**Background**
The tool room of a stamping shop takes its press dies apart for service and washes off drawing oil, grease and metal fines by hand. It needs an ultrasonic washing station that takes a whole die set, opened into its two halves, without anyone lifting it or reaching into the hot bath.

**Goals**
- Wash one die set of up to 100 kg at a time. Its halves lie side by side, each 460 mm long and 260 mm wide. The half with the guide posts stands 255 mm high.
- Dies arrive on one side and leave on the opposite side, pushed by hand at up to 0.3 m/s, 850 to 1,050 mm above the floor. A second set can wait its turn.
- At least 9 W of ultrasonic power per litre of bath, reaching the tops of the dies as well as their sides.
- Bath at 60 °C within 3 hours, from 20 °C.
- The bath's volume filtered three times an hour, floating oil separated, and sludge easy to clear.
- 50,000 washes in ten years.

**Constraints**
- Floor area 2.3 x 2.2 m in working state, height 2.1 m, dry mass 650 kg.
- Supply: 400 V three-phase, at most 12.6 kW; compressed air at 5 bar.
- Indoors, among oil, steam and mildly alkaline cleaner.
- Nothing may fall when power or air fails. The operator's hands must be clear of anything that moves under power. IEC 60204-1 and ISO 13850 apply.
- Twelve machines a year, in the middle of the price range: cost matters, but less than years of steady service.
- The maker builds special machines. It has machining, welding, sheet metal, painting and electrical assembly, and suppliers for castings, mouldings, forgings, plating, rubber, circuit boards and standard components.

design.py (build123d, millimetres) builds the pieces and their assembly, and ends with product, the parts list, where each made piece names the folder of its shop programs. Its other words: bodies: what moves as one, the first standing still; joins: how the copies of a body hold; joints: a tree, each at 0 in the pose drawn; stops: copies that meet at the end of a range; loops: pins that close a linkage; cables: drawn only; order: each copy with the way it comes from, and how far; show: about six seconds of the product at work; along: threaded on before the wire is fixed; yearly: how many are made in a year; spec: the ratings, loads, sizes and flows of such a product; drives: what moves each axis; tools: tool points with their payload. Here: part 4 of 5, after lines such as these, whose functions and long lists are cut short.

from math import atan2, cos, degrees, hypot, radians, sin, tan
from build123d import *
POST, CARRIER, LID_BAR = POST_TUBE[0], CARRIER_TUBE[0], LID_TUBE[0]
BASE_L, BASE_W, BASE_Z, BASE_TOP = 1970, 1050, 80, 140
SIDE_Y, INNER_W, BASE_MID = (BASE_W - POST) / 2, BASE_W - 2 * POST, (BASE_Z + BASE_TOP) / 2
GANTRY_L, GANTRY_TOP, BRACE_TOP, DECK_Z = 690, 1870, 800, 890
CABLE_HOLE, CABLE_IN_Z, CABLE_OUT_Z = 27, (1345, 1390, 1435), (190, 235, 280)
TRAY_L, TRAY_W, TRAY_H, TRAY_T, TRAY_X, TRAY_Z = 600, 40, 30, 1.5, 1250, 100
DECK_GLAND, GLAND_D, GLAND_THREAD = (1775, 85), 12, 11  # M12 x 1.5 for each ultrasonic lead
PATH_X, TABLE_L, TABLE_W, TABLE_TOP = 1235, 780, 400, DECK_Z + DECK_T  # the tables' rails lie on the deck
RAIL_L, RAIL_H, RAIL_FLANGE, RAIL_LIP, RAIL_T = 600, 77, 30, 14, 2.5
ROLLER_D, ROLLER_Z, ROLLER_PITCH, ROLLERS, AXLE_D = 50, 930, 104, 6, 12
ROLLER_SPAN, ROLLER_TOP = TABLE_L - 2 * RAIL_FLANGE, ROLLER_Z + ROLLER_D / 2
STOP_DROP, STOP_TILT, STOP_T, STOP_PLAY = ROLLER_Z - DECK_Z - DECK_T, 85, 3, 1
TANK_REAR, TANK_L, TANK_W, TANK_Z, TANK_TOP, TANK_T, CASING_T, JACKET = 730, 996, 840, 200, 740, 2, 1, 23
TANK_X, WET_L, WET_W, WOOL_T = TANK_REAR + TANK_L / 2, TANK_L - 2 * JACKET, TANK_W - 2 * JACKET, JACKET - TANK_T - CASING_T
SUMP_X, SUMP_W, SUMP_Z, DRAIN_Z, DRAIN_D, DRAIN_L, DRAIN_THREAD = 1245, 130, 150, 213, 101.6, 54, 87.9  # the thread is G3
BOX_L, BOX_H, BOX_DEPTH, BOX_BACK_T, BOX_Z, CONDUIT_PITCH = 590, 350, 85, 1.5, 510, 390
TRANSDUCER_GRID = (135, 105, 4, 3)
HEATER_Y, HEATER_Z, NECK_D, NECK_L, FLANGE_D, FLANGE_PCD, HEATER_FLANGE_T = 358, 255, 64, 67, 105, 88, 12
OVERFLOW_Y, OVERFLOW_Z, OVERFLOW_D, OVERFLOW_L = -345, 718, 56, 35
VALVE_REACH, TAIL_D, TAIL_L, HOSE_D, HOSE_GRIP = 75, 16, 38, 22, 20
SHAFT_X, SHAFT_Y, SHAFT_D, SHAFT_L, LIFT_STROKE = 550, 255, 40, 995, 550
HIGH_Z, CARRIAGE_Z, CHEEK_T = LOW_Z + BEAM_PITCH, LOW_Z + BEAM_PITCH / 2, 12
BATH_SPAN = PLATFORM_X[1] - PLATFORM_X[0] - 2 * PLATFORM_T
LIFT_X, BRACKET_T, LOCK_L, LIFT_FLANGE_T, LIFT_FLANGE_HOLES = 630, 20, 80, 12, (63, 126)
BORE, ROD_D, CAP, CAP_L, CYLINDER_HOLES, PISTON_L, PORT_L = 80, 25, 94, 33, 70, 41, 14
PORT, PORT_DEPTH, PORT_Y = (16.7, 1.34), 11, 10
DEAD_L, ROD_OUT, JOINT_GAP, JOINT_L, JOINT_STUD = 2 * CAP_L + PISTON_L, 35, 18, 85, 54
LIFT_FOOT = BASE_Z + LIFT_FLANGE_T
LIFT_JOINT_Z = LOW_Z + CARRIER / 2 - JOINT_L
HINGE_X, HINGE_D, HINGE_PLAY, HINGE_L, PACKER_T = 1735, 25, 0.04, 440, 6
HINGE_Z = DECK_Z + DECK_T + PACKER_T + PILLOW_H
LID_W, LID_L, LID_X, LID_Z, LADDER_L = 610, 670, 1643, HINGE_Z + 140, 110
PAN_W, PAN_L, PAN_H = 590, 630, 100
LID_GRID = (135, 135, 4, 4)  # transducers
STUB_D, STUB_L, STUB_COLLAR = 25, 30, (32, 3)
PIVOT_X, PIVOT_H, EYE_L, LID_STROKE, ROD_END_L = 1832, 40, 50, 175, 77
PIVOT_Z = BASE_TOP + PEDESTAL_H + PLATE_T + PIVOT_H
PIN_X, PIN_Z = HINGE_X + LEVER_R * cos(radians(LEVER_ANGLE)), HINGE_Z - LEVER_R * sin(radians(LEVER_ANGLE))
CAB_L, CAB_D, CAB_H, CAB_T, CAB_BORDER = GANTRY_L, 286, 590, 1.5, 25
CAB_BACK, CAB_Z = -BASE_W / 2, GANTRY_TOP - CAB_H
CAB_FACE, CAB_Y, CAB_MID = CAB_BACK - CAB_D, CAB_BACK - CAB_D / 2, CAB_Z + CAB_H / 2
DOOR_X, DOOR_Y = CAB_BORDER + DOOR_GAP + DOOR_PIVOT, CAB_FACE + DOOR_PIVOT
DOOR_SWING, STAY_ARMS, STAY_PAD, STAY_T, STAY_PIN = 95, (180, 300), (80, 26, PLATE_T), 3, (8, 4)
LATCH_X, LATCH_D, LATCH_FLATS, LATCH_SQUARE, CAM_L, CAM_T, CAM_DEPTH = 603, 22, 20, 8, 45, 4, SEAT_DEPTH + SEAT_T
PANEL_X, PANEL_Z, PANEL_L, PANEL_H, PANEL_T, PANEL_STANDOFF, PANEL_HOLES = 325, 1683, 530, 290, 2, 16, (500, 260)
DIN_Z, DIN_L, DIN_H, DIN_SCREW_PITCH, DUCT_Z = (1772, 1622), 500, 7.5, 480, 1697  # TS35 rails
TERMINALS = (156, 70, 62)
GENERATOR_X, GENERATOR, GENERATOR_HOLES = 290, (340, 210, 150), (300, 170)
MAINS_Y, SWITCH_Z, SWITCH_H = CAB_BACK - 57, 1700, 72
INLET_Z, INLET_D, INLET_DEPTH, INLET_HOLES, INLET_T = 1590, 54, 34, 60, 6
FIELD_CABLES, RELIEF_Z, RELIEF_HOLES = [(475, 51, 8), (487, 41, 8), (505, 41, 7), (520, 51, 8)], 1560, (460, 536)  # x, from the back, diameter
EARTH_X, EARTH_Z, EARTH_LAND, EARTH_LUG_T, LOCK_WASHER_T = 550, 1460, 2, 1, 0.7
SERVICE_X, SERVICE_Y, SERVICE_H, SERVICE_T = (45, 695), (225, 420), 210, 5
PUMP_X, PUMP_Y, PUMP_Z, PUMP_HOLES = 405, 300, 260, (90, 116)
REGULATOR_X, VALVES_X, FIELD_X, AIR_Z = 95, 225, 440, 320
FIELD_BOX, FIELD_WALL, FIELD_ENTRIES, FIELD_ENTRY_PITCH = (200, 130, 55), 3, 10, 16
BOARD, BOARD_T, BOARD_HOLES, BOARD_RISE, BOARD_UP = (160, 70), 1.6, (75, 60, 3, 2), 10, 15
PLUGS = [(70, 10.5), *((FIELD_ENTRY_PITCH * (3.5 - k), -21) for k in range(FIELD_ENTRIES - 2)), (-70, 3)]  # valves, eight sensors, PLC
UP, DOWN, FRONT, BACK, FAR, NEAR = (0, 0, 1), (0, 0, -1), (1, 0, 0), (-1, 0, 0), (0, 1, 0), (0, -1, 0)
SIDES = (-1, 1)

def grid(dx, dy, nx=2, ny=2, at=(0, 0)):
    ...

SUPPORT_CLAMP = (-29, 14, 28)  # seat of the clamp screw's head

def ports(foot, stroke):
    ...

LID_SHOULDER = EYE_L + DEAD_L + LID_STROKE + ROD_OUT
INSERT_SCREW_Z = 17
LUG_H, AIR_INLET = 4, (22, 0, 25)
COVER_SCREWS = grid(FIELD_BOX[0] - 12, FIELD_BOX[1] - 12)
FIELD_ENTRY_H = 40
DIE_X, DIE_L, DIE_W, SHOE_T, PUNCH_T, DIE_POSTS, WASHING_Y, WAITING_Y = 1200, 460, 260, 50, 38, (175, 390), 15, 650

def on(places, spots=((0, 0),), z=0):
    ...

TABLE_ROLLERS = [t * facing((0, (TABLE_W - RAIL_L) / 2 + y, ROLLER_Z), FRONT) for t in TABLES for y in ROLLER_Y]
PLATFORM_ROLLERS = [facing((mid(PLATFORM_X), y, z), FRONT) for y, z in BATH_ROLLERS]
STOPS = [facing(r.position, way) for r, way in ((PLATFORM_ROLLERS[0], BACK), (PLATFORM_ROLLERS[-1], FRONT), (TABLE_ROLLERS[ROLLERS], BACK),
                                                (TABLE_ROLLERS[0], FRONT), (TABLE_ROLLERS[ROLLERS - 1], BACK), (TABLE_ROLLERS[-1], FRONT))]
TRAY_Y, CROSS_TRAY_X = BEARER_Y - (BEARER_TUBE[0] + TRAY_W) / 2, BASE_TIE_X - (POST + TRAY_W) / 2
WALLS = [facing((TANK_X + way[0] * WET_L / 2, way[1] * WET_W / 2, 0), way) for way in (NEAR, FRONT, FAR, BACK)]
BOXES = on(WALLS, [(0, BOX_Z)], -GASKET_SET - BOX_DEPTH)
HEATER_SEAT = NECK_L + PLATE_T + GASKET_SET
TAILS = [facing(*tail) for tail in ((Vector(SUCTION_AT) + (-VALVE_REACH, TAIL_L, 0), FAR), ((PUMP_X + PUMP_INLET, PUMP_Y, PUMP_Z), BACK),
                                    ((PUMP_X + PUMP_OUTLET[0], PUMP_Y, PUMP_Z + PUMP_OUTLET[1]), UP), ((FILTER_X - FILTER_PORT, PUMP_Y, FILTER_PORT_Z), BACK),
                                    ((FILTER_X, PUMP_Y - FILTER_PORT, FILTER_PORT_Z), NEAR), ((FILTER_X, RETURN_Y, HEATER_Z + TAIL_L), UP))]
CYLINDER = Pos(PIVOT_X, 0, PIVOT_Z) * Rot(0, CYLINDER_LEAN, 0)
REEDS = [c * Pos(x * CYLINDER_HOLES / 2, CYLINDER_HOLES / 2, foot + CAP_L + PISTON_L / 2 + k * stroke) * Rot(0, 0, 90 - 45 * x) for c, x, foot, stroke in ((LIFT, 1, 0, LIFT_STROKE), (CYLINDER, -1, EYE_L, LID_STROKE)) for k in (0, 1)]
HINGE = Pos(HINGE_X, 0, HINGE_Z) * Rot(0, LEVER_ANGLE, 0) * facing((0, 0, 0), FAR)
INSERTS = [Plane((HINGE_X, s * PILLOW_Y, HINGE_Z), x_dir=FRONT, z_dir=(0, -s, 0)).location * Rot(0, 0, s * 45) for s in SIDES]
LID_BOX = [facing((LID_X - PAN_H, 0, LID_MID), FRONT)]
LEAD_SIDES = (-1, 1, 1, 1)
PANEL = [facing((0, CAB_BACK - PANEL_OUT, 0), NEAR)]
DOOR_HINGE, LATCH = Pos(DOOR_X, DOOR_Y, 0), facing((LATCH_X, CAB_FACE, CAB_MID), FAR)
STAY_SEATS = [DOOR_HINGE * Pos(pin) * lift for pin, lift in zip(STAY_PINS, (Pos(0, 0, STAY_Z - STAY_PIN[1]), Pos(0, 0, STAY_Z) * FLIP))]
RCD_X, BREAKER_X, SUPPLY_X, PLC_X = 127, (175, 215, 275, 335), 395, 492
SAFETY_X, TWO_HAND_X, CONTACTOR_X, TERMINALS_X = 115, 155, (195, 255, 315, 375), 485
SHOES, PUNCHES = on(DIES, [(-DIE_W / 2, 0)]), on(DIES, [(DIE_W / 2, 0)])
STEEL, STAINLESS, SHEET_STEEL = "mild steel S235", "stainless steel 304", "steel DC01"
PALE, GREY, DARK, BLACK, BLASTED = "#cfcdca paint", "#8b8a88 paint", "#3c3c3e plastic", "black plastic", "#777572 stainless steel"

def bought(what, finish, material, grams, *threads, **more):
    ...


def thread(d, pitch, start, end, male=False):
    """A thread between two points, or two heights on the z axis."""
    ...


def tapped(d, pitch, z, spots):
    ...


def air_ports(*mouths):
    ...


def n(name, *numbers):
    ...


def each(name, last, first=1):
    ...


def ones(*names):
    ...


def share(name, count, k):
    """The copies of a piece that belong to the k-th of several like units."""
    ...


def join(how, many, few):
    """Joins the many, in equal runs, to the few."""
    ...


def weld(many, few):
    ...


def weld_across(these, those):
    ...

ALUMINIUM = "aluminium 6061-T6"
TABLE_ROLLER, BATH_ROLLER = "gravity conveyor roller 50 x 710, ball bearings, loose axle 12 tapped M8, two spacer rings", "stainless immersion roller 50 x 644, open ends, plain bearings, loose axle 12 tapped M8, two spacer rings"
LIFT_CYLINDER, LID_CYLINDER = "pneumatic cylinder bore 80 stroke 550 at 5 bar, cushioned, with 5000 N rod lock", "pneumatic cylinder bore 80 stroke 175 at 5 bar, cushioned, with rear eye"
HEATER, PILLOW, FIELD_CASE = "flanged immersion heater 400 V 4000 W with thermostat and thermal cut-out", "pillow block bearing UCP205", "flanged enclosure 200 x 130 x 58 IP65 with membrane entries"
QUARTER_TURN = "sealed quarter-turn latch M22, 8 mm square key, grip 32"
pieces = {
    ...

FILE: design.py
    "Membrane grommet": bought("membrane cable grommet for a 27 hole, wall 4", "black rubber", "rubber EPDM", 2),
    "Gland nut": bought("gland lock nut M12 x 1.5", DARK, "PA6", 1, thread(GLAND_D, 1.5, 0, 3)),
    "Conduit plug": bought("membrane vent plug M12 x 1.5 IP68 with NBR seal, 4 L/min at 70 mbar", DARK, "PA6", 2, thread(GLAND_D, 1.5, 0, -7, male=True)),
    "Pad washer": bought("extra large washer ISO 7094 M6", "zinc steel", STEEL, 5),
    "Key": bought("parallel key DIN 6885 A 8 x 7 x 40", "steel", "steel C45", 17),
    "Circlip": bought("circlip DIN 471 20 x 1.2", "blackened steel", "spring steel", 2),
    "Weld standoff": bought("weld boss M6 x 16", "steel", STEEL, 11, thread(6, 1, PANEL_STANDOFF, 2)),
    "Earth stud": bought("earth weld stud M6 x 16", "copper", STEEL, 5, thread(6, 1, EARTH_LAND, 16, male=True)),
    "Earth lug": bought("ring lug M6 for 6 mm2", "tin", "copper", 2),
    "Earth lock washer": bought("toothed lock washer DIN 6798 A 6.4", "zinc steel", "spring steel", 0.4),
    "Levelling foot": bought("levelling foot M16, pad 60", "#dcdce8 steel", STEEL, 330, thread(16, 2, 36, 110, male=True)),
    "Table roller": bought(TABLE_ROLLER, "#bd6668 plastic", STEEL, 1300),
    "Table axle": bought(TABLE_ROLLER, "zinc steel", STEEL, 620, *(thread(8, 1.25, s * ROLLER_SPAN / 2, s * (ROLLER_SPAN / 2 - 18)) for s in SIDES)),
    "Table axle ring": bought(TABLE_ROLLER, "zinc steel", STEEL, 5),
    "Bath roller": bought(BATH_ROLLER, "stainless steel", STAINLESS, 1200),
    "Bath axle": bought(BATH_ROLLER, "stainless steel", STAINLESS, 580, *(thread(8, 1.25, s * BATH_SPAN / 2, s * (BATH_SPAN / 2 - 18)) for s in SIDES)),
    "Bath axle ring": bought(BATH_ROLLER, "stainless steel", STAINLESS, 10),
    # The slabs are bought whole and cut with a knife as they are fitted
    **{f"{side} insulation": bought(f"mineral wool slab 20 mm, {side.lower()} cut", "#d8c67a", "mineral wool", 550) for side in ("Near", "Front", "Far", "Rear")},
    "Heater": bought(HEATER, "#b07f52 brass", "brass CW617N", 1900),
    "Heater cap": bought(HEATER, BLACK, "bakelite", 120),
    "Socket plug": bought("collar screw plug DIN 908 M20 x 1.5 with NBR seal", "stainless steel", STAINLESS, 42, thread(20, 1.5, 0, -14, male=True)),
    "Return valve": bought("angle stop and non-return valve, M20 x 1.5 with seal, hose tail 16", BLASTED, STAINLESS, 330, thread(20, 1.5, 0, -14, male=True)),
    "Suction valve": bought("angle stop valve, M20 x 1.5 with seal, hose tail 16", BLASTED, STAINLESS, 320, thread(20, 1.5, 0, -14, male=True)),
    "Oil cock": bought("mini ball valve, M20 x 1.5 with seal", BLASTED, STAINLESS, 120, thread(20, 1.5, 0, -14, male=True)),
    "Drain valve": bought("ball valve G1 1/2 with seal", "stainless steel", STAINLESS, 1200, thread(47.8, 2.31, 0, -14, male=True)),
    "Hose clip": bought("worm drive hose clip 16 to 25", "stainless steel", STAINLESS, 14),
    "Temperature probe": bought("Pt100 temperature sensor, M20 x 1.5 with seal", "stainless steel", STAINLESS, 90, thread(20, 1.5, 0, -14, male=True)),
    "Level switch": bought("side float switch 24 V, M20 x 1.5 with seal", "#c070b8 plastic", "PP", 40, thread(20, 1.5, 0, -14, male=True)),
    "Drain socket": bought("weld socket G3", BLASTED, STAINLESS, 630, thread(DRAIN_THREAD, 2.31, DRAIN_L, DRAIN_L - 24)),
    "Drain plug": bought("recessed screw plug G3 with cross bar and NBR seal", "stainless steel", STAINLESS, 560, thread(DRAIN_THREAD, 2.31, 0, -22, male=True)),
    "Overflow socket": bought("weld socket G1 1/2", "stainless steel", STAINLESS, 210, thread(47.8, 2.31, OVERFLOW_L, OVERFLOW_L - 22)),
    "Overflow pipe": bought("barrel nipple G1 1/2 x 300", BLASTED, STAINLESS, 960, thread(47.8, 2.31, 0, 22, male=True)),
    "Transducer": bought("ultrasonic cleaning transducer 40 kHz 60 W", "aluminium", ALUMINIUM, 300),
    "Shaft support": bought("flanged shaft support SHF40", "#b5524e paint", ALUMINIUM, 300, thread(10, 1.5, (SUPPORT_CLAMP[0], -1, SUPPORT_CLAMP[2]), (SUPPORT_CLAMP[0], -17, SUPPORT_CLAMP[2]))),
    "Bearing block": bought("linear ball bearing block SC40, self-aligning high-load bushing 40 x 62 x 80 with wipers, 8200 N dynamic, 4350 N static", "#9c9a4c paint", ALUMINIUM, 2000),
    "Lift cylinder": bought(LIFT_CYLINDER, GREY, ALUMINIUM, 7200, *tapped(10, 1.5, (0, 20), grid(CYLINDER_HOLES, CYLINDER_HOLES)), *air_ports(*ports(0, LIFT_STROKE))),
    "Lift piston rod": bought(LIFT_CYLINDER, "chrome", "steel C45", 3300, thread(20, 1.5, *(LIFT_JOINT_Z - JOINT_GAP - LIFT_FOOT + z for z in (0, 40)), male=True)),
    "Lid cylinder": bought(LID_CYLINDER, GREY, ALUMINIUM, 3100, *air_ports(*ports(EYE_L, LID_STROKE))),
    "Lid piston rod": bought(LID_CYLINDER, "chrome", "steel C45", 1500, thread(20, 1.5, LID_SHOULDER, LID_SHOULDER + 40, male=True)),
    "Floating joint": bought("floating joint M20 x 1.5", BLASTED, "steel C45", 1100, thread(20, 1.5, 0, 26), thread(20, 1.5, JOINT_L, JOINT_L + JOINT_STUD, male=True)),
    "Rod end": bought("rod end bearing 20, M20 x 1.5", "zinc steel", "steel C45", 380, thread(20, 1.5, -ROD_END_L, 33 - ROD_END_L)),
    "Clevis bracket": bought("clevis bracket for an 80 bore", GREY, "cast iron", 950),
    "Reed switch": bought("reed position switch 24 V with tie rod clamp", BLACK, "PA6", 20),
    "Pillow block": bought(PILLOW, "#12871c paint", "cast iron", 600),
    "Bearing insert": bought(PILLOW, "#55555a steel", "bearing steel 100Cr6", 200, thread(6, 1, (17.5, 0, INSERT_SCREW_Z), (HINGE_D / 2, 0, INSERT_SCREW_Z))),
    "DIN rail": bought("DIN rail TS35 x 500", "zinc steel", "galvanised steel DX51D", 170),
    "Wiring duct": bought("slotted wiring duct 30 x 40 x 500", "#9aa0a6 plastic", "PVC", 90),
    "Main switch": bought("main switch, 4 poles, 400 V 40 A, for a 22.5 hole", "#c9c9c4 plastic", "PA6 V0", 200, thread(22, 1, -CAB_T, -12, male=True)),
    "Isolator handle": bought("padlockable rotary handle with its ring nut", "#a8322c plastic", "PA6", 60, thread(22, 1, 0, 12)),
    "Strain relief": bought("strain relief plate for four cables", BLACK, "PA6 V0", 45),
    **{name: bought("shoulder screw DIN 923 M6 x 4 with thread lock", "zinc steel", STEEL, 6, thread(6, 1, 0, -9, male=True)) for name in ("Stay screw", "Pivot screw")},
    "Latch housing": bought(QUARTER_TURN, GREY, "zinc", 50, thread(LATCH_D, 1.5, 0, CAM_DEPTH - 4, male=True)),
    "Latch spindle": bought(QUARTER_TURN, GREY, "zinc", 35, thread(6, 1, CAM_DEPTH + CAM_T - 0.5, CAM_DEPTH - 10)),
    "Latch nut": bought("latch nut M22 x 1.5", "zinc steel", STEEL, 10, thread(LATCH_D, 1.5, 0, 5)),
    "Latch cam": bought("flat latch cam 45 for an 8 mm square", "zinc steel", STEEL, 30),
    "Residual current breaker": bought("residual current circuit breaker with overcurrent fuse function, 400 V 32 A 30 mA", "white plastic", "PA6 V0", 420),
    "Control breaker": bought("circuit breaker, 1 pole, 230 V 6 A", "white plastic", "PA6 V0", 110),
    "Heater breaker": bought("circuit breaker, 3 poles, 400 V 16 A", "white plastic", "PA6 V0", 330),
    "Generator breaker": bought("circuit breaker, 3 poles, 400 V 10 A", "white plastic", "PA6 V0", 330),
    "Power supply": bought("rail power supply 230 V to 24 V 100 W", "#3f69b0 plastic", "PC-ABS V0", 420),
    "PLC": bought("PLC 24 V, 16 inputs, 12 outputs", DARK, "PC-ABS V0", 550),
    "Safety relay": bought("two-channel safety relay 24 V", "#e8c21c plastic", "PA6 V0", 200),
    "Contactor": bought("contactor 400 V 32 A, coil 24 V", "#d8d8d2 plastic", "PA6 V0", 480),
    "Pump breaker": bought("protective circuit breaker, 3 poles, 400 V, set from 1 to 1.6 A", DARK, "PA6 V0", 260),
    "Two hand relay": bought("two-hand safety relay 24 V", "#e8c21c plastic", "PA6 V0", 200),
    "Terminal strip": bought("double-deck terminal strip, 48 ways and 6 earth terminals", "#9aa0a6 plastic", "PA6 V0", 420),
    "Generator": bought("ultrasonic generator 400 V 4000 W 40 kHz, five outputs", PALE, SHEET_STEEL, 8000, *tapped(6, 1, (0, 14), grid(*GENERATOR_HOLES))),
    "Cabinet fan": bought("fan 140 x 25, 24 V 8 W, 270 m3/h free, 100 Pa", BLACK, "PBT-GF30 V0", 220),
    "Fan louvre": bought("louvred air inlet 204 x 204 with filter mat and gasket", GREY, "ABS V0", 250),
    "Touch panel": bought("7 inch touch panel 24 V 8 W", "#767884 plastic", "PC-ABS V0", 600),
    "Touch panel clip": bought("panel clip 192 x 138", BLACK, "PA6", 45),
    "Temperature controller": bought("temperature controller 48 x 48, 24 V 4 W", "#767884 plastic", "PC-ABS V0", 130),
    "Controller clip": bought("panel clip 45 x 45", "white plastic", "PA6", 10),
    "Push button": bought("lit push button 22 mm, 24 V", "#767884 plastic", "PA6", 30, thread(22, 1, 0, -16, male=True)),
    "Emergency stop": bought("emergency stop button 22 mm, two break contacts, 24 V", "#a8322c plastic", "PA6", 45, thread(22, 1, 0, -16, male=True)),  # red, ISO 13850
    "Button nut": bought("ring nut M22 x 1", BLACK, "PA6", 2, thread(22, 1, 0, 6)),
    "Pump": bought("stainless centrifugal pump 400 V 370 W", "#55606c paint", STAINLESS, 6500),
    "Filter housing": bought("10 inch cartridge filter housing", "stainless steel", STAINLESS, 2400),
    "Mains inlet": bought("flanged mains inlet plug IEC 60309 with gasket, 400 V 32 A, 3P+N+earth", "#b5302a plastic", "PA6 V0", 260),
    "Air regulator": bought("air filter regulator with dump valve and pressure switch 24 V", "#c9c9c4 paint", "aluminium A380", 650, *air_ports(AIR_INLET)),
    "Air inlet plug": bought("air coupling plug 7.2, G3/8", "brass", "brass CW617N", 25, thread(*PORT, 0, -9, male=True)),
    "Flow control": bought("meter-out flow control G3/8 for tube 8, with lock nut", GREY, "brass CW617N", 45, thread(*PORT, 0, -9, male=True)),
    "Valve manifold": bought("manifold of three solenoid valves 24 V 3 W", "aluminium", ALUMINIUM, 1300),
    "Field box": bought(FIELD_CASE, "#c9c9c4 plastic", "ABS V0", 260, *tapped(4, 0.7, (FIELD_BOX[2], FIELD_BOX[2] - 10), COVER_SCREWS),
                        *tapped(3, 0.5, (BOARD_RISE, FIELD_WALL), grid(*BOARD_HOLES, at=(0, BOARD_UP)))),
    "Field box cover": bought("clear enclosure cover 200 x 130", "clear", "PC", 90),
    "Die shoe": bought("customer's die: shoe", "#a9a7a3 steel", "tool steel O1", 35000, prop=True),
    "Die post": bought("customer's die: guide post", "#1fa874 paint", "tool steel O1", 1600, prop=True),
    "Die post flange": bought("customer's die: post flange", "#e49ae0 paint", "tool steel O1", 270, prop=True),
    "Die post sleeve": bought("customer's die: post sleeve", GREY, "tool steel O1", 1550, prop=True),
    "Punch plate": bought("customer's die: punch plate", "#a9a7a3 steel", "tool steel O1", 33500, prop=True),
    "Punch plate bush": bought("customer's die: guide bush", GREY, "tool steel O1", 860, prop=True),
}

# Frames are MIG welded, stainless sheet and tube TIG welded; the lid's back takes 309L filler to its steel frame, before it closes the box.
# Shims under the shaft supports take up the welded frame's scatter; they are not drawn
# The lift's floating joint is set on its rod until the empty platform stands 2 above the tables; it is drawn level
# Conduit nuts, set screws and the screws of blocks, supports, cylinders, bath axles, latch cam and pump get thread lock.
WET_WALLS = ones("Tank near wall", "Tank front wall", "Tank far wall", "Tank rear wall")
WOOL_SLABS = ones("Near insulation", "Front insulation", "Far insulation", "Rear insulation")
CASING_PANELS = ones("Near casing", "Front casing", "Far casing", "Rear casing")
REAR_SIDES, REAR_LEGS = ones("Rear tank side", "Rear tank far side"), each("Rear tank short leg", 2) + each("Rear tank long leg", 2)
POSTS = each("Cabinet post", 2) + each("Gantry post", 2)
DOOR_LUGS = each("Door lug", 2)
STOP_BARS = [n("Stop bar", k) + n("Stop weight", k) for k in (1, 2)] + [n("Gate bar", k) + n("Gate weight", k) for k in range(1, 5)]
UPPER_ROW = ones("Residual current breaker", "Control breaker", "Heater breaker", "Generator breaker", "Pump breaker", "Power supply", "PLC")
LOWER_ROW = ones("Safety relay", "Two hand relay", "Terminal strip") + each("Contactor", 4)

joins = [
    *weld_across(each("Base end", 2) + n("Base tie"), each("Base rail", 2)),
    *weld_across(each("Bearer", 2), n("Base end", 1) + n("Base tie") + each("Bearer tie", 2)),
    *weld(n("Base end", 1) + n("Bearer tie"), n("Short bearer")),
    *weld(each("Base spacer", 4), each("Bearer", 2)), *weld(each("Base spacer", 4), each("Base rail", 2)),
    *weld(n("Base end", 2) + ones("Base tie", "Pedestal"), n("Pedestal tie")), *weld(n("Pedestal plate"), n("Pedestal")),
    *weld(each("Bearer tie", 2), n("Lift saddle")), *weld(each("Cable tray", 3), each("Bearer", 2) + n("Base tie")),
    *weld(POSTS, each("Base rail", 2)), *weld(POSTS, each("Top side", 2)), *weld(POSTS, each("Side brace", 2)),
    *weld(each("Deck post", 2), each("Base rail", 2)), *weld(each("Deck post", 2), each("Deck side", 2)), *weld(POSTS[1::2], each("Deck side", 2)),
    *weld_across(each("Frame end", 2) + n("Cross member"), each("Top side", 2)), *weld_across(n("Cross member", 2), each("Side brace", 2)),
    *weld_across(n("Frame end", 3) + n("Cross member", 3) + n("Hinge member"), each("Deck side", 2)),
    *weld_across(each("Hinge bearer", 2), n("Hinge member") + n("Frame end", 3)),
    *weld(each("Shaft head pad", 2) + each("Shaft foot pad", 2), each("Cross member", 2)),
    *weld(each("Foot plate", 6), n("Base end", 1, 1, 2, 2) + n("Base spacer", 2, 4)), *weld(each("Leg plate", 8), each("Table leg", 8)),
    *weld(each("Crush sleeve", 8) + each("Crush sleeve", 16, 13), each("Cabinet post", 2) + each("Deck side", 2) + each("Table link", 2)),
    *weld(n("Crush sleeve", 9, 11, 10, 12), n("Hinge member", 1, 1) + each("Hinge bearer", 2)),
    # Rivet nuts are drawn without the bulge that grips behind the wall
    *join("crimp", each("Small rivet nut", 6), each("Deck side", 2)), *join("crimp", each("Small rivet nut", 14, 7), each("Table head", 4)),
    *join("crimp", n("Rivet nut", 1, 3, 5, 7, 2, 4, 9, 10), each("Bearer", 2)), *join("crimp", n("Rivet nut", 6, 8), n("Short bearer")),
    *weld(each("Deck skirt", 2), n("Deck")),
    *weld(each("Table leg", 8), each("Table head", 4)), *weld(each("Table leg", 8), each("Table rung", 4)),
    *weld(n("Table leg", 1, 3, 2, 4, 2, 4, 5, 7, 6, 8, 6, 8), each("Table stretcher", 6)), *weld(n("Table leg", 1, 3, 5, 7), each("Table link", 2)),
    *weld(ones("Rear guide", "Front guide"), n("Roller rail", 3, 4)), *(j for k, bars in enumerate(STOP_BARS, 1) for j in weld_across(bars, share("Stop cheek", 2, k))),

    *weld(WET_WALLS + CASING_PANELS + each("Tank leg", 4), n("Tank floor")), *weld_across(WET_WALLS[1::2], WET_WALLS[::2]),
    *join("glue", WOOL_SLABS, WET_WALLS), *weld(CASING_PANELS, WET_WALLS),
    *weld(each("Leg pad", 8), each("Tank leg", 4) + REAR_LEGS),
    *weld(each("Conduit sleeve", 8), WET_WALLS), *weld(each("Heater flange", 2), each("Heater neck", 2)),
    *weld(each("Heater neck", 2) + n("Tank socket"), n("Tank front wall")), *weld(n("Tank socket", 2, 3) + n("Overflow socket"), n("Tank rear wall")),
    *weld(n("Overflow socket", 2) + n("Tank socket", 4), n("Tank far wall")), *weld(n("Drain socket"), n("Tank near wall")),
    *weld(ones("Tank near wall", "Tank far wall", "Tank rear wall"), n("Overflow trough")),
    *join("glue", each("Transducer", 48), each("Transducer box", 4)), *join("glue", each("Transducer", 64, 49), n("Lid pan")),  # each is also screwed on a weld stud
    *weld(each("Box back", 4), each("Transducer box", 4)), *weld(each("Conduit", 8), each("Box back", 4)),
    *weld(REAR_SIDES + REAR_LEGS + ones("Rear tank front", "Rear tank rim", "Oil gutter", "Baffle") + n("Tank socket", 5, 7) + n("Overflow socket", 3), n("Rear tank shell")),
    *weld_across(ones("Rear tank front", "Rear tank rim", "Oil gutter"), REAR_SIDES), *weld(n("Tank socket", 6, 8), ones("Rear tank far side", "Oil gutter")),
    *weld_across(each("Strainer rod", 2), ones("Rear tank shell", "Rear tank front")), *weld(n("Strainer handle"), n("Strainer")), *join("rests", n("Strainer", 1, 1), each("Strainer rod", 2)),

    *weld_across(each("Carriage plate", 2) + each("Carriage post", 2), each("Carriage beam", 2)),
    *weld(each("Carrier arm", 4), each("Carriage beam", 2)), *weld(each("Carrier arm", 4), ["Fork tie-2", "Carrier head-1"]),
    *weld_across(each("Carrier leg", 2), ["Fork tie-2", "Carrier head-1"]),
    *weld(each("Carrier fork", 2), each("Carrier leg", 2)), *weld(each("Lifting ear", 2), each("Carrier leg", 2)),
    *weld_across(each("Platform rail", 2) + n("Fork tie"), each("Carrier fork", 2)), *weld(n("Lift bracket"), n("Carriage beam")),
    *join("clamp", each("Shaft support", 4), each("Guide shaft", 2)), *join("clamp", each("Reed switch", 4), ones("Lift cylinder", "Lid cylinder")),

    *weld_across(each("Lid stile", 2), n("Lid rail", 1, 2)), *weld_across(each("Lid end rung", 2) + each("Lid rung", 2), n("Lid rail", 1, 3)),
    *weld(each("Lid arm", 2), n("Lid rail", 3)), *weld(each("Lid arm", 2), each("Lid rung", 2)), *weld(each("Lid hub", 2), each("Lid arm", 2)),
    *weld(each("Lid stile", 2) + each("Lid stub", 2) + n("Lid pan"), n("Lid back")), *join("snap", each("Circlip", 2), each("Clevis pin", 2)),

    *weld(ones("Cabinet roof", "Cabinet floor", "Cabinet face", "Seat plate") + each("Earth stud", 2) + each("Weld standoff", 4) + DOOR_LUGS, n("Cabinet body")),
    *weld_across(ones("Cabinet roof", "Cabinet floor"), ones("Cabinet face", "Seat plate")), *weld(DOOR_LUGS, n("Cabinet face")), *weld(each("Seat collar", 2), n("Seat plate")),
    *weld(n("Stay pad"), n("Cabinet door")), *weld(["Stay pad-2", "Seat collar-1"], n("Seat collar", 2)), *join("glue", n("Door gasket"), n("Cabinet door")),
    *weld(each("Earth stud", 6, 3), ["Cabinet door-1", "Base end-1", "Base rail-2", "Far casing-1"]),  # the tank's stud is stainless
    *join("press", each("Clinch nut", 8), n("Mounting plate")), *join("snap", UPPER_ROW, n("DIN rail", 1)), *join("snap", LOWER_ROW, n("DIN rail", 2)),
    *join("clamp", ones("Touch panel clip", "Controller clip"), ones("Touch panel", "Temperature controller")),

    *join("press", each("Die post", 8), each("Die shoe", 2)), *join("press", each("Die post flange", 8), each("Die post", 8)), *join("press", each("Punch plate bush", 8), each("Punch plate", 2)),
    *join("press", each("Die post sleeve", 8), each("Die post", 8)),  # in the press the sleeves slide on their posts
]


def shoe(k):
    return n("Die shoe", k) + share("Die post", 4, k) + share("Die post flange", 4, k) + share("Die post sleeve", 4, k)


def punch(k):
    return n("Punch plate", k) + share("Punch plate bush", 4, k)


STOP_NAMES = ("near stop", "far stop", "gate", "exit gate", "exit stop", "entry stop")
bodies = {
    "frame": n("Base rail"),
    "carrier": [*each("Carriage beam", 2), *each("Fork tie", 2), *ones("Carrier head", "Lift bracket", "Lift piston rod", "Floating joint", "Rod nut", "Bracket nut"),
                *each("Carriage plate", 2), *each("Carriage post", 2), *each("Carrier arm", 4), *each("Carrier leg", 2), *each("Carrier fork", 2), *each("Lifting ear", 2),
                *each("Platform rail", 2), *each("Bath axle", 6), *each("Bath axle ring", 12), *each("Bath axle bolt", 12), *each("Bearing block", 4), *each("Block screw", 16), "Rod nut-4"],
    "lid": [*ones("Hinge shaft", "Lid lever", "Lid pan", "Lid back"), *each("Bearing insert", 2), *each("Insert set screw", 2), *each("Key", 3), *each("Hub set screw", 3), *each("Lid hub", 2),
            *each("Lid arm", 2), *each("Lid rail", 3), *each("Lid stile", 2), *each("Lid end rung", 2), *each("Lid rung", 2), *each("Lid stub", 2), "Clevis pin-2", "Circlip-2",
            *each("Transducer", 64, 49), "Cable gland-5", "Conduit plug-5"],
    "lid barrel": n("Lid cylinder") + n("Reed switch", 3, 4) + n("Flow control", 3, 4),
    "lid rod": ones("Lid piston rod", "Rod end") + n("Floating joint", 2) + n("Rod nut", 2, 3),
    **{name: share("Stop cheek", 2, k) + bars for k, (name, bars) in enumerate(zip(STOP_NAMES, STOP_BARS), 1)},
    "door": ones("Cabinet door", "Door gasket", "Stay pad", "Stay screw", "Latch housing", "Latch nut") + ["Earth stud-3", "Earth lug-3", "Earth lock washer-3", "Earth nut-3"],
    "door stay": n("Door stay"),
    "door lock": ones("Latch spindle", "Latch cam", "Cam screw"),
    **{f"table roller {k}": n("Table roller", k) for k in range(1, 2 * ROLLERS + 1)},
    **{f"bath roller {k}": n("Bath roller", k) for k in range(1, ROLLERS + 1)},
    **{f"shoe {k}": shoe(k) for k in (1, 2)},
    **{f"punch {k}": punch(k) for k in (1, 2)},
}

OUTFEED, INFEED, PATH_L = 660, WAITING_Y + WASHING_Y, BASE_W + 2 * TABLE_W
LEAVING = {"lift": LIFT_STROKE, "near stop": STOP_TILT, "exit gate": STOP_TILT, "exit stop": STOP_TILT}
ENTERING = {**LEAVING, "far stop": STOP_TILT, "gate": STOP_TILT, "shoe 1": PATH_L, "punch 1": PATH_L}
joints = [
    {"name": "lift", "type": "slide", "on": "frame", "moves": "carrier", "at": (SHAFT_X, 0, CARRIAGE_Z), "axis": UP, "range": (0, LIFT_STROKE)},
    {"name": "lid", "type": "hinge", "on": "frame", "moves": "lid", "at": (HINGE_X, 0, HINGE_Z), "axis": NEAR, "range": (0, 90)},
    {"name": "lid barrel", "type": "hinge", "on": "frame", "moves": "lid barrel", "at": (PIVOT_X, 0, PIVOT_Z), "axis": NEAR, "range": (-3, 3)},
    {"name": "lid rod", "type": "slide", "on": "lid barrel", "moves": "lid rod", "at": (PIN_X, 0, PIN_Z), "axis": CYLINDER.z_axis.direction, "range": (0, LID_STROKE)},
    *({"name": name, "type": "hinge", "on": base, "moves": name, "at": stop.position, "axis": stop.z_axis.direction, "range": (0, STOP_TILT), "holds_by": "hand"}
      for name, base, stop in zip(STOP_NAMES, ("carrier",) * 2 + ("frame",) * 4, STOPS)),
    {"name": "door", "type": "hinge", "on": "frame", "moves": "door", "at": (DOOR_X, DOOR_Y, CAB_MID), "axis": DOWN, "range": (0, DOOR_SWING), "after": {"door lock": 90}},
    {"name": "door lock", "type": "hinge", "on": "door", "moves": "door lock", "at": LATCH.position, "axis": FAR, "range": (0, 90), "holds_by": ones("Latch cam", "Seat plate")},
    {"name": "door stay", "type": "hinge", "on": "door", "moves": "door stay", "at": STAY_SEATS[0].position, "axis": UP, "range": (0, 131)},
    *({"name": f"table roller {k}", "type": "hinge", "on": "frame", "moves": f"table roller {k}", "at": r.position, "axis": FRONT} for k, r in enumerate(TABLE_ROLLERS, 1)),
    *({"name": f"bath roller {k}", "type": "hinge", "on": "carrier", "moves": f"bath roller {k}", "at": r.position, "axis": FRONT} for k, r in enumerate(PLATFORM_ROLLERS, 1)),
    # Dies only lie on the rollers. With the lift up they are pushed along the path: far table, platform, near table and off its end.
    *({"name": f"{half} {k}", "type": "slide", "on": base, "moves": f"{half} {k}", "at": place.position, "axis": NEAR, "range": (0, PATH_L), "loose": True, "after": after}
      for half, places in (("shoe", SHOES), ("punch", PUNCHES))
      for k, (place, base, after) in enumerate(zip(places, ("carrier", "frame"), (LEAVING, ENTERING)), 1)),
]


def put(names, way=UP, travel=100):
    """Copies that go in side by side."""
    return [{"put": names, "from": way, "travel": travel}]


def in_turn(names, way=UP, travel=100):
    return [step for name in names for step in put([name], way, travel)]


def from_each(names, ways, travel=100):
    """Equal runs of the copies, each from its own side."""
    size = len(names) // len(ways)
    return [step for k, way in enumerate(ways) for step in put(names[k * size:(k + 1) * size], way, travel)]


def unit(name, first, steps, *path):
    """Built aside, then brought in; the path leads from its place outward."""
    return [{"group": name, "steps": [{"put": first}, *steps]}, {"put": [f"@{name}"], "path": path}]


def by(way, distance):
    return tuple(distance * v for v in way)


OUTWARD, ACROSS, ROD = (NEAR, FRONT, FAR, BACK), (NEAR, FAR), tuple(CYLINDER.z_axis.direction)


def transducer_box(k, out):
    back = unit(f"box back {k}", n("Box back", k), put(share("Conduit", 2, k), by(out, -1)), by(out, 100))
    steps = [*put(share("Transducer", 12, k), out), *back, *put(share("Conduit gasket", 2, k), out)]
    return [*unit(f"box {k}", n("Transducer box", k), steps, by(out, -100), by(UP, 600)), *put(share("Conduit nut", 2, k), out, 40)]


def load_die(k):
    return [*unit(f"shoe {k}", shoe(k)[:1], from_each(shoe(k)[1:], (UP, UP, UP), 300), by(UP, 900)), *unit(f"punch {k}", punch(k)[:1], put(punch(k)[1:]), by(UP, 900))]


def earth(way, *numbers):
    return [step for name in ("Earth stud", "Earth lug", "Earth lock washer", "Earth nut") for step in put(n(name, *numbers), way, 25)]


def clips(way, *numbers):
    return [{"put": n("Hose clip", k), "path": [by(TAILS[k - 1].z_axis.direction, HOSE_GRIP), way]} for k in numbers]


def rollers(kind, numbers, way=UP, travel=100):
    return [step for k in numbers for step in put(n(f"{kind} axle", k) + n(f"{kind} roller", k) + share(f"{kind} axle ring", 2, k), way, travel)]


def die_stop(k, kind, number):
    """Welded first; then the roller goes between its bars, and the axle through both."""
    stop, cheeks, rings = STOPS[k - 1], share("Stop cheek", 2, k), share(f"{kind} axle ring", 2, number)
    if k in (4, 5):  # the near table's rollers are turned round
        rings = rings[::-1]
    steps = [*put(STOP_BARS[k - 1], stop.z_axis.direction), *put(cheeks[1:], stop.z_axis.direction), *put(n(f"{kind} roller", number), stop.x_axis.direction),
             *put(n(f"{kind} axle", number), FRONT, TABLE_L), *from_each(rings, (BACK, FRONT), 30)]
    return unit(STOP_NAMES[k - 1], cheeks[:1], steps, by(UP, 150))


def table(k, out):
    legs, feet = share("Table leg", 4, k), (6 + 4 * k, 3 + 4 * k)
    steps = [*put(legs[::2], DOWN), *put(share("Table rung", 2, k), DOWN), *put(legs[1::2], out), *put(share("Table stretcher", 3, k)[1:], out), *put(n("Table link", k)),
             *put(share("Table head", 2, k)), *put(share("Leg plate", 4, k), DOWN), *put(share("Crush sleeve", 2, 6 + k), out),
             *put(each("Foot nut", *feet), DOWN), *put(each("Levelling foot", *feet), DOWN), *put(each("Small rivet nut", *feet)),
             *put(share("Roller rail", 2, k)), *(put(ones("Rear guide", "Front guide")) if out == FAR else ()), *put(share("Rail screw", 4, k), UP, 20)]
    return unit(f"table {k}", share("Table stretcher", 3, k)[:1], steps, by(out, 400))


# Each weldment is coated after its last seam and before the rest of its group goes on
order = [
    *unit("frame", n("Base rail"), [
        *put(each("Base end", 2) + n("Base tie")), *put(n("Base rail", 2)), *put(each("Bearer", 2) + n("Pedestal tie")), *put(each("Bearer tie", 2) + each("Base spacer", 4)),
        *put(ones("Short bearer", "Pedestal") + each("Cable tray", 3)), *put(n("Pedestal plate")), *put(n("Lift saddle") + each("Foot plate", 6), DOWN), *earth(UP, 4, 5),
        *put(POSTS + each("Deck post", 2)), *from_each(each("Side brace", 2), ACROSS), *put(each("Top side", 2) + each("Deck side", 2)),
        *put(each("Frame end", 3) + each("Cross member", 3) + n("Hinge member")), *put(each("Hinge bearer", 2) + each("Shaft foot pad", 2)), *put(each("Shaft head pad", 2), DOWN),
        *put(each("Crush sleeve", 8), FAR, 60), *put(each("Crush sleeve", 12, 9) + each("Small rivet nut", 6) + each("Rivet nut", 10)), *put(each("Post grommet", 4), FAR, 20),
        *put(each("Foot nut", 6), DOWN), *put(each("Levelling foot", 6), DOWN)], by(UP, 100)),
    *unit("wash tank", n("Tank floor"), [
        *put(each("Tank leg", 4), DOWN), *put(each("Leg pad", 4), DOWN), *put(WET_WALLS[::2]), *put(WET_WALLS[1::2], UP, 700), *put(n("Overflow trough"), UP, 200),
        *from_each(each("Conduit sleeve", 8), OUTWARD), *put(each("Heater neck", 2) + n("Tank socket"), FRONT), *put(n("Tank socket", 2, 3) + n("Overflow socket"), BACK),
        *put(n("Overflow socket", 2) + n("Tank socket", 4), FAR),
        *from_each(WOOL_SLABS, OUTWARD), *from_each(CASING_PANELS, OUTWARD), *put(each("Heater flange", 2), FRONT), *earth(FAR, 6), *in_turn(ones("Drain socket", "Drain plug"), NEAR),
        *(step for k in (1, 3, 2, 4) for step in transducer_box(k, OUTWARD[k - 1])),
        *put(n("Socket plug"), FRONT)], by(UP, 5), by(NEAR, 1200)),
    *from_each(each("Cable gland", 4), OUTWARD, 30), *from_each(each("Conduit plug", 4), OUTWARD, 30),
    *put(each("Pad washer", 4), UP, 24), *put(each("Pad screw", 4), UP, 24), *put(ones("Return valve", "Temperature probe"), BACK, 130), *clips(by(BACK, 800), 6), *put(ones("Drain valve", "Level switch"), FAR, 130),
    *unit("overflow tank", n("Rear tank shell"), [
        *put(n("Baffle"), NEAR, 300), *put(n("Rear tank front"), FRONT), *put(each("Strainer rod", 2), UP, 250), *put(n("Oil gutter"), BACK), *from_each(REAR_SIDES, ACROSS),
        *put(n("Tank socket", 5, 7, 8) + n("Overflow socket", 3), BACK), *put(n("Tank socket", 6), FAR), *put(REAR_LEGS, DOWN), *put(each("Leg pad", 8, 5), DOWN), *put(n("Rear tank rim")),
        *put(["Level switch-2", "Oil cock-1", "Suction valve-1", "Drain valve-2"], BACK, 130), *put(n("Level switch", 3), FAR, 130),
        *unit("strainer", n("Strainer"), put(n("Strainer handle")), by(UP, 250))], by(UP, 5), by(BACK, 700)),
    *put(each("Pad washer", 8, 5), UP, 24), *put(each("Pad screw", 8, 5), UP, 24), *clips(by(BACK, 200), 1), *put(n("Overflow pipe"), BACK),
    *unit("services", n("Service plate"), [
        *put(ones("Pump", "Filter housing"), UP, 300), *put(each("Pump screw", 8), UP, 20), *clips(by(UP, 400), 2, 3, 4, 5)], by(UP, 5), by(BACK, 800)),
    *put(each("Service screw", 2), UP, 24), *put(ones("Air regulator", "Valve manifold", "Field box"), FAR), *put(each("Lug screw", 6), FAR), *put(n("Air inlet plug"), BACK),
    *put(n("Field board"), FAR), *put(each("Board screw", 6), FAR), *put(n("Field box cover"), FAR), *put(each("Cover screw", 4), FAR),
    *unit("lift drive", ones("Lift cylinder", "Lift piston rod"), [
        *put(n("Lift flange"), DOWN), *put(each("Cylinder screw", 4), DOWN), *in_turn(ones("Rod nut", "Floating joint")),
        *put(each("Reed switch", 2), REEDS[0].x_axis.direction, 30), *put(each("Flow control", 2), FAR, 30)], by(UP, 740), by(BACK, 800)),
    *put(each("Saddle screw", 4), UP, 1000),
    *put(n("Clevis bracket")), *put(each("Clevis screw", 4), UP, 30),
    *unit("lid drive", ones("Lid cylinder", "Lid piston rod"), [
        *in_turn(["Rod nut-2", "Floating joint-2", "Rod nut-3", "Rod end-1"], ROD), *put(n("Reed switch", 3, 4), REEDS[2].x_axis.direction, 30),
        *put(n("Flow control", 3, 4), CYLINDER.x_axis.direction, 30)], by(UP, 700)),
    *put(n("Clevis pin"), NEAR), *put(n("Circlip"), FAR, 20),
    *unit("deck", n("Deck"), [*in_turn(each("Deck skirt", 2), DOWN), *put(n("Cable gland", 6)), *put(n("Gland nut"), DOWN)], by(UP, 300)), *put(each("Deck screw", 6), UP, 30),
    *unit("carrier", n("Carriage beam"), [
        *put(each("Carriage post", 2) + n("Lift bracket")), *put(n("Carriage beam", 2)), *from_each(each("Carriage plate", 2), ACROSS), *put(each("Carrier arm", 4), FRONT),
        *put(["Carrier head-1", "Fork tie-2"], FRONT), *put(each("Carrier leg", 2), FRONT), *put(each("Carrier fork", 2), FRONT), *put(n("Fork tie")),
        *from_each(each("Lifting ear", 2), ACROSS), *put(each("Platform rail", 2)),
        *rollers("Bath", range(2, ROLLERS)), *die_stop(1, "Bath", 1), *die_stop(2, "Bath", ROLLERS),
        *from_each(each("Bath axle bolt", 12), (FRONT, BACK), 30)], by(UP, 640), by(FRONT, 1600)),
    *in_turn(["Bracket nut-1", "Rod nut-4"], UP, 60),

    *(step for k, out in enumerate(ACROSS, 1) for step in unit(f"guide {k}", n("Guide shaft", k), [
        *from_each(share("Bearing block", 2, k), (DOWN, UP), 800), *from_each(share("Shaft support", 2, k), (DOWN, UP)),
        *from_each(share("Clamp screw", 2, k), (FAR, NEAR), 40)], by(out, 500))),
    *from_each(each("Support screw", 8), (UP, DOWN, UP, DOWN), 30), *from_each(each("Block screw", 16), ACROSS),
    *put(each("Heater gasket", 2), FRONT), *(step for k in (1, 2) for step in put(n("Heater", k) + n("Heater cap", k), FRONT, 800)), *put(each("Flange screw", 12), FRONT),
    *put(each("Hinge packer", 2)),
    *unit("lid", n("Lid rail"), [
        *put(each("Lid stile", 2)), *put(n("Lid rail", 2)), *put(each("Lid end rung", 2) + each("Lid rung", 2), FRONT), *put(n("Lid rail", 3), FRONT),
        *put(each("Lid arm", 2), DOWN), *put(each("Lid hub", 2), DOWN), *put(n("Lid back"), BACK), *put(each("Lid stub", 2), FRONT),
        *unit("lid box", n("Lid pan"), put(each("Transducer", 64, 49), FRONT), by(BACK, 100)), *put(["Cable gland-5", "Conduit plug-5"], FRONT), *put(n("Lid lever"), DOWN),
        *unit("keyed shaft", n("Hinge shaft"), put(each("Key", 3), HINGE.x_axis.direction, 20), by(NEAR, 500)), *put(each("Hub set screw", 3), HINGE.x_axis.direction, 20),
        *(step for k, out in enumerate(ACROSS, 1) for step in put(n("Pillow block", k) + n("Bearing insert", k), out)),
        *from_each(each("Insert set screw", 2), [i.x_axis.direction for i in INSERTS], 15)], by(UP, 200)),
    *put(each("Pillow screw", 4), UP, 80), {"put": n("Pillow nut", 1, 3), "path": [by(DOWN, 45), by(BACK, 200), by(UP, 1100)]},
    {"put": n("Pillow nut", 2, 4), "path": [by(DOWN, 45), by(FRONT, 400)]},
    *({"put": n(name, 2), "path": [by(way, 90), by(DOWN, 80), by(FRONT, 400)]} for name, way in zip(("Clevis pin", "Circlip"), ACROSS)),
    *table(1, NEAR), *put(n("Table bolt", 1, 2), NEAR, 110), *table(2, FAR), *put(n("Table bolt", 3, 4), FAR, 110),
    *from_each(each("Table nut", 4), (FAR, NEAR), 25),
    *die_stop(4, "Table", 1), *rollers("Table", range(2, ROLLERS)), *die_stop(5, "Table", ROLLERS),
    *die_stop(3, "Table", ROLLERS + 1), *rollers("Table", range(ROLLERS + 2, 2 * ROLLERS), FAR, RAIL_L), *die_stop(6, "Table", 2 * ROLLERS),
    *from_each(each("Axle bolt", 4 * ROLLERS), (BACK, FRONT, FRONT, BACK), 40),
    *unit("cabinet", n("Cabinet body"), [
        *put(each("Weld standoff", 4), NEAR), *earth(NEAR, 1), *earth(FRONT, 2), *put(n("Cabinet floor"), DOWN), *put(n("Cabinet roof")),
        *unit("door seat", n("Seat plate"), [*in_turn(each("Seat collar", 2), NEAR), *put(n("Stay pad", 2), DOWN)], by(NEAR, 100)),
        *unit("cabinet face", n("Cabinet face"), put(DOOR_LUGS, FAR), by(NEAR, 100)),
        *put(ones("Cabinet fan", "Main switch"), FRONT), *put(ones("Fan louvre", "Mains inlet", "Isolator handle") + n("Push button", 6), BACK),
        *put(each("Fan screw", 4) + each("Inlet screw", 4), BACK), *put(each("Fan nut", 4) + each("Inlet nut", 4) + n("Button nut", 6), FRONT),
        *put(ones("Touch panel", "Temperature controller", "Emergency stop") + each("Push button", 5), FRONT),
        *put(ones("Touch panel clip", "Controller clip") + each("Button nut", 5) + n("Button nut", 7), BACK)], by(NEAR, 200)),
    *put(each("Cabinet bolt", 4), FAR, 70), *put(each("Cabinet washer", 4) + each("Cabinet grommet", 3) + n("Membrane grommet"), NEAR, 25), *put(each("Cabinet nut", 4), NEAR, 25),
    *unit("switchgear", n("Mounting plate"), [
        *put(each("Clinch nut", 8), FAR), *put(each("DIN rail", 2) + ones("Wiring duct", "Strain relief"), NEAR), *put(each("DIN screw", 6) + each("Relief screw", 2), NEAR),
        *put(UPPER_ROW + LOWER_ROW, NEAR)], by(NEAR, 8), by(FRONT, 10), by(DOWN, 20), by(NEAR, 400)),
    *put(each("Plate screw", 4), NEAR, 300), {"put": n("Generator"), "path": [by(UP, 45), by(NEAR, 400)]}, *put(each("Generator screw", 4), DOWN),
    *unit("door", n("Cabinet door"), [*put(n("Stay pad"), FAR), *earth(FAR, 3), *put(ones("Door gasket", "Door stay"), FAR), *put(n("Stay screw"), UP, 13.5),
                                      *put(ones("Latch housing", "Latch spindle"), NEAR), *put(n("Latch nut"), FAR)], by(NEAR, 100)),
    *from_each(each("Pivot screw", 2), (UP, DOWN), 20), *put(n("Stay screw", 2), DOWN, 20), *in_turn(ones("Latch cam", "Cam screw"), FAR, 20),
    *load_die(2), *load_die(1),
]


# ---------------------------------------------------------------- cables and hoses

GREY_SHEATH, BLACK_SHEATH, AIR_HOSE, BLUE_CORE, RED_CORE, EARTH_CORE = "#66666a rubber", "black rubber", "#4a6f9c rubber", "blue rubber", "red rubber", "#9bc11e rubber"
POST_X, RUN_Z, LEAD_Z, DEVICE_Y = GANTRY_L - POST / 2, BASE_TOP + 5, BASE_TOP + 35, PANEL[0].position.Y - DIN_H
LAID_Z, LEAD_OUT, LADDER_OUT = TRAY_Z + 6, 92, LID_X + LADDER_L + 3


def cable(d, finish, *corners, swinging=0, body="lid barrel"):
    """Straight runs with bends of over three diameters; the first corners may swing with a body."""
    points = [Vector(c) for c in corners]
    ways = [(b - a).normalized() for a, b in zip(points, points[1:])]
    through = [(0, points[0], ways[0])]
    for k, (a, b) in enumerate(zip(ways, ways[1:]), 1):
        lead = 3.3 * d * tan(radians(a.get_angle(b) / 2))
        through += [(k, points[k] - a * lead, a), (k, points[k] + b * lead, b)]
    through.append((len(ways), points[-1], ways[-1]))
    return {"d": d, "finish": finish, "through": [[body if k < swinging else "frame", p, way] for k, p, way in through]}


def at(place, *points):
    return [(place * Pos(p)).position for p in points]


def down_the_post(lane, across, level, layer=0, post=POST_X):
    """In from the cabinet's back, down one of three lanes, and out at the foot of the post to that level."""
    x, y, wall = post + across, -SIDE_Y + 9 * (lane - 1) + layer, POST / 2 - 1
    top, foot = CABLE_IN_Z[lane] + 1.4 * layer, CABLE_OUT_Z[lane] + 1.4 * layer
    return [(x, y, top - (y + SIDE_Y + wall)), (x, y, foot + wall - SIDE_Y - y), (x, wall - SIDE_Y + foot - level, level)]


def into_tray(y, z=LAID_Z):
    """Forward over the bearer tie and down into a tray."""
    return [(TANK_REAR + 60, y, RUN_Z + z - LAID_Z), (TRAY_X - TRAY_L / 2 - 30, y, z)]


def back_by_the_trays(x, y, start, z=LAID_Z):
    """From the lid's cylinder over the base tie, across to the far bearer and back along it."""
    return [(x, start, RUN_Z + 2), (x, start + 90, z), (x, y, z), *into_tray(y, z)[::-1]]


def from_terminals(k, lane, side, level):
    x, out, _ = FIELD_CABLES[k]
    y, z = CAB_BACK - out, CABLE_IN_Z[lane] + out + 1
    return [(x, y, DIN_Z[1] - TERMINALS[1] / 2), (x, y, z), (POST_X + 4.5 * side, y, z), *down_the_post(lane, 4.5 * side, level)]


def to_field_box(entry, x):
    """Along the outside of the service plate and up through an entry to its plug on the board."""
    ex, y, z = FIELD_X + FIELD_ENTRY_PITCH * (entry - (FIELD_ENTRIES - 1) / 2), SERVICE_Y[1] + FIELD_ENTRY_H, field_level(entry)
    px, pz = FIELD_X - PLUGS[entry][0], AIR_Z + BOARD_UP + PLUGS[entry][1]
    return [(x, y, z), (ex, y, z), (px, y, pz), (px, SERVICE_Y[1] + BOARD_RISE + BOARD_T, pz)]


def field_level(entry):
    return RUN_Z + 6 * entry


def to_valve(port, x):
    px, y, z = VALVES_X + 20 * (port - 2), SERVICE_Y[1] + 14, valve_level(port)
    return [(x, y, z), (px, y, z), (px, y, AIR_Z - 35)]


def valve_level(port):
    return 210 + 9 * port


def from_generator(k):
    """One of five screened leads, down to the base; they lie in two layers in the post."""
    across, layer, out = 2.8 * (2 - k), 4.6 * (k % 2) - 2, 64 - 6 * k
    y, z, socket = CAB_BACK - out, CABLE_IN_Z[2] + 1.4 * layer + out + 1, (CAB_Y - 40 + 20 * k, CAB_Z + 110)
    return [(GENERATOR_X + GENERATOR[0] / 2, *socket), (540, *socket), (620, y, z), (POST_X + across, y, z), *down_the_post(2, across, LEAD_Z + layer, layer),
            (POST_X + across, -345 + 8 * k, LEAD_Z + layer)]


def box_lead(k, wall, *way, level=LEAD_Z):
    """Through a conduit's gland to the first transducer of a box."""
    side = LEAD_SIDES[wall]
    u = side * CONDUIT_PITCH / 2
    return cable(5, GREY_SHEATH, *from_generator(k), *way, *at(WALLS[wall], *((u, height, LEAD_OUT) for height in sorted({level, BOX_Z}))),
                 *at(BOXES[wall], (u, 0, 74), (u, 26, 56), (side * 1.5 * TRANSDUCER_GRID[0], 24, 32)))


def lid_lead(k):
    """From the lid's box, tied to its frame, in a slack loop to the deck's gland, and back by the trays."""
    (x, y), stub, lug, lane, z = DECK_GLAND, -CONDUIT_PITCH / 2, 24 - 1.5 * LID_GRID[1], CROSS_TRAY_X + 14, LAID_Z + 6
    on_lid = [*at(LID_BOX[0], (LID_GRID[0] / 2, lug, 32), (20, lug, 50), (0, stub, 80), (0, stub, PAN_H + STUB_L + 40)), (LADDER_OUT, y, LID_Z + 45), (LADDER_OUT, y, LID_Z - 15)]
    return cable(5, GREY_SHEATH, *on_lid, (x + 85, y, HINGE_Z + 65), (x, y, HINGE_Z + 5), (x, y, LEAD_Z), (lane, y, LEAD_Z), (lane, y, z), (lane, 14 - TRAY_Y, z),
                 *into_tray(14 - TRAY_Y, z)[::-1], *from_generator(k)[::-1], swinging=len(on_lid), body="lid")


def bus_wire(box, pattern, body, finish, offset, z):
    """Joins one electrode of all transducers of a box, row by row."""
    dx, dy, columns, rows = pattern
    end = (columns - 1) * dx / 2
    corners = [(s * (-1) ** k * (end + 35 * (0 < 2 * k + s + 1 < 2 * rows)), y + offset, z) for k, (_, y) in enumerate(grid(0, dy, 1, rows)) for s in SIDES]
    return cable(1.5, finish, *at(box, *corners), swinging=len(corners), body=body)


def through_duct(k, finish, start, end):
    y, z = CAB_BACK - 33 - 5 * (k % 5), DUCT_Z + 4.5 * (k // 5 - 2)
    return cable(3, finish, (start[0], y, start[1]), (start[0], y, z), (end[0], y, z), (end[0], y, end[1]))


def panel_lead(k, side, across, z, depth, x=None):
    """One of two leads from the back of a button or instrument to the front of a terminal."""
    y, turn, run = CAB_Y + across + 5 * side, CAB_L - 96 - 5 * k + 1.2 * side, CAB_Y - 14 - 5 * k + 1.2 * side
    end = (x or TERMINALS_X + 49 - 14 * k) + 3.5 * side
    return cable(2, BLUE_CORE, (CAB_L - depth, y, z), (turn, y, z), (turn, run, DIN_Z[1]), (end, run, DIN_Z[1]), (end, DEVICE_Y - (115 if x else TERMINALS[2]), DIN_Z[1]))


def hose(k, *corners):
    """From tail to tail, through a clip on each."""
    tails = TAILS[2 * k:2 * k + 2]
    start, end = (tail.position for tail in on(tails, z=-HOSE_GRIP / 2))
    run = cable(HOSE_D, BLACK_SHEATH, start, *corners, end)
    first, last = (["frame", tail.position, tail.z_axis.direction * -s] for s, tail in zip(SIDES, on(tails, z=-HOSE_GRIP)))
    return {**run, "through": [first, *run["through"], last]}


def lid_hose(k, z):
    y, x, lane = 66 + 10 * k, 716 + 9 * k, TRAY_Y - 13 + 9 * k
    return cable(8, AIR_HOSE, *at(CYLINDER, (CAP / 2 + 8, PORT_Y + 10, z), (CAP / 2 + 8, y, z), (10 - 22 * k, y, z - 50)), (PIVOT_X + 10 - 22 * k, y, RUN_Z),
                 *back_by_the_trays(CROSS_TRAY_X - 13 + 8 * k, lane, y), (x, lane, LEAD_Z + 20), *to_valve(k, x), swinging=3)


GLAND_X, GLAND_Z = TANK_X + WET_L / 2 + HEATER_SEAT + HEATER_FLANGE_T + 28, HEATER_Z - 47
LIFT_PORTS = [(LIFT_X - 10, LIFT_FOOT + CAP_L / 2), (LIFT_X - 10, LIFT_FOOT + DEAD_L + LIFT_STROKE - CAP_L / 2), (LIFT_X, LIFT_FOOT + DEAD_L + LIFT_STROKE + LOCK_L / 2)]
LUG_TAIL = [(0, 18, 4.5), (0, 36, 4.5)]


def terminal(row, x, height):
    """The side of a device that looks to the duct; its terminals lie at the duct's slots, counted from its middle."""
    return lambda slot=0: (PANEL_X + 10 + 20 * (round((x - PANEL_X - 9) / 20) + slot), DIN_Z[row] + (row - 0.5) * height)


RCD, PUMP_BREAKER, SUPPLY, PLC = (terminal(0, x, 90) for x in (RCD_X, BREAKER_X[3], SUPPLY_X, PLC_X))
CONTROL_BREAKER, HEATER_BREAKER, GENERATOR_BREAKER = (terminal(0, x, 85) for x in BREAKER_X[:3])
K1, K2, K3, K4 = (terminal(1, x, 78) for x in CONTACTOR_X)
SAFETY, TWO_HAND, STRIP = terminal(1, SAFETY_X, 100), terminal(1, TWO_HAND_X, 100), terminal(1, TERMINALS_X, TERMINALS[1])
POWER_WIRES = [(RCD(), CONTROL_BREAKER()), (CONTROL_BREAKER(), SUPPLY(-1)), (RCD(1), K1()),
               (K1(-1), HEATER_BREAKER()), (HEATER_BREAKER(1), K2()), (K2(1), STRIP(-1)),
               (K1(1), GENERATOR_BREAKER(-1)), (GENERATOR_BREAKER(), K3()),
               (K1(1), PUMP_BREAKER(-1)), (PUMP_BREAKER(1), K4()), (K4(1), STRIP(1))]
CONTROL_WIRES = [(SUPPLY(), PLC(-3)), (SUPPLY(1), STRIP(-3)), (SUPPLY(1), SAFETY()), (SAFETY(), K1(-1)), (SAFETY(), TWO_HAND()), (TWO_HAND(), PLC(-2)),
                 (STRIP(-2), K2(-1)), (PLC(-1), K3(1)), (PLC(), K4(-1)), (PLC(1), STRIP(2))]

# Supply rails
#   400 V 3N~, 20 A in each phase: mains inlet on the cabinet, 5G6, main switch, 32 A 30 mA breaker, contactor 1, a breaker for each load.
#   Earth: inlet to frame, frame to wash tank; inlet to terminals, terminals to cabinet, cabinet to door; a core to each heater, the pump and the generator.
#   24 V 4 A: 6 A breaker, rail power supply; feeds PLC, both safety relays, panel, fan and the field board, whose switches have a 0.5 A fuse.
#   Air 5 bar: inlet plug, filter regulator with dump valve and pressure switch, valve manifold, a flow control in each cylinder port.
# Loads
#   Heaters, 5.8 A each: 16 A breaker, contactor 2, switched by the temperature controller while the PLC sees a full bath; one 4G1.5 each.
#   Generator, 7 A: 10 A breaker, contactor 3, 4G1.5; a screened lead to each wall box (720 W) and to the lid (960 W), two bus wires inside; the screen earths the box.
#   Pump, 1.1 A: protective breaker, contactor 4, 4G1.
#   Lift up, lift down, lid open, lid shut and rod lock coils, 0.13 A each: PLC outputs, 18-core field cable, field board, valve cable.
# Inputs
#   Four reed switches, three float switches and the pressure switch: field board, field cable, PLC. Pt100: the same way to the controller.
#   The bath counts as full while the float in its trough is up, which takes 8 L/min over the lip, 7 mm above the lid's face. Heaters and generator run only then.
#   Four buttons: terminals, PLC. Two more, on opposite sides of the cabinet and 700 apart, work the two-hand relay, which feeds the coils: the axes move only while both are held.
#   Emergency stop: two channels to the safety relay, which drops contactor 1 and the coils' supply; pilot checks and rod lock then hold both axes.
#   The PLC lets the lift move only with the lid open, and the lid only with the lift down.
#   Terminals: 18 field cores, 9 to heaters and pump and 14 to panel and fan take 41 of the 48 ways.
# Liquid
#   Bath, trough, overflow pipe, strainer, under the baffle, suction valve, pump, filter, return valve, bath. The return valve is set to 20 L/min, half of
#   what the overflow takes, and shuts by itself when the pump stops. Oil leaves by the weir and its cock behind the frame; each tank has a drain valve.
#   The bath runs 4 mm over the trough's lip. The rated die and the carrier displace 17 L and the lid 4 L: at once they leave 30 mm under the rim.
#   The overflow tank is filled to its weir with the die in. It falls 90 mm with the die out, and rises 20 of the 47 mm to its upper float when the pump stops.
cables = [
    cable(12, BLACK_SHEATH, (POST / 2, MAINS_Y, INLET_Z + INLET_D / 2), (POST / 2, MAINS_Y, SWITCH_Z - SWITCH_H / 2)),
    cable(12, BLACK_SHEATH, (POST / 2, MAINS_Y, SWITCH_Z + SWITCH_H / 2), (POST / 2, MAINS_Y, 1859), (RCD_X, MAINS_Y, 1859), (RCD_X, MAINS_Y, DIN_Z[0] + 45)),
    cable(8, GREY_SHEATH, *from_terminals(0, 0, 1, RUN_Z), (POST_X + 4.5, -TRAY_Y - 13, RUN_Z), *into_tray(-TRAY_Y - 13), (1600, -TRAY_Y - 13, LAID_Z),
          (CROSS_TRAY_X, -HEATER_Y, RUN_Z), (GLAND_X, -HEATER_Y, RUN_Z), (GLAND_X, -HEATER_Y, GLAND_Z)),
    cable(8, GREY_SHEATH, *from_terminals(1, 0, -1, RUN_Z), (POST_X - 4.5, -TRAY_Y - 4, RUN_Z), *into_tray(-TRAY_Y - 4), (CROSS_TRAY_X + 4, -TRAY_Y - 4, LAID_Z),
          (CROSS_TRAY_X + 4, TRAY_L / 2, LAID_Z), (CROSS_TRAY_X + 4, HEATER_Y, LEAD_Z - 12), (GLAND_X, HEATER_Y, LEAD_Z - 12), (GLAND_X, HEATER_Y, GLAND_Z)),
    cable(7, GREY_SHEATH, *from_terminals(2, 1, -1, 158), (POST_X - 4.5, -290, 158), (695, -200, RUN_Z), (695, 205, RUN_Z), (PUMP_X, 205, RUN_Z),
          (PUMP_X, 205, PUMP_Z + 70), (PUMP_X, PUMP_Y - 32, PUMP_Z + 70)),
    cable(8, GREY_SHEATH, *from_terminals(3, 1, 1, 158), (POST_X + 4.5, -290, 158), (705, -200, RUN_Z), (705, 100, RUN_Z), (705, 200, field_level(9)), *to_field_box(9, 705)),
    box_lead(0, 1, *into_tray(6 - TRAY_Y), (CROSS_TRAY_X + 14, 6 - TRAY_Y, LAID_Z), *((CROSS_TRAY_X + 14, CONDUIT_PITCH / 2, z) for z in (LAID_Z, LEAD_Z))),
    lid_lead(1),
    box_lead(2, 0, (720, -310, LEAD_Z), (720, -310, BOX_Z), (720, -WET_W / 2 - LEAD_OUT, BOX_Z), level=BOX_Z),
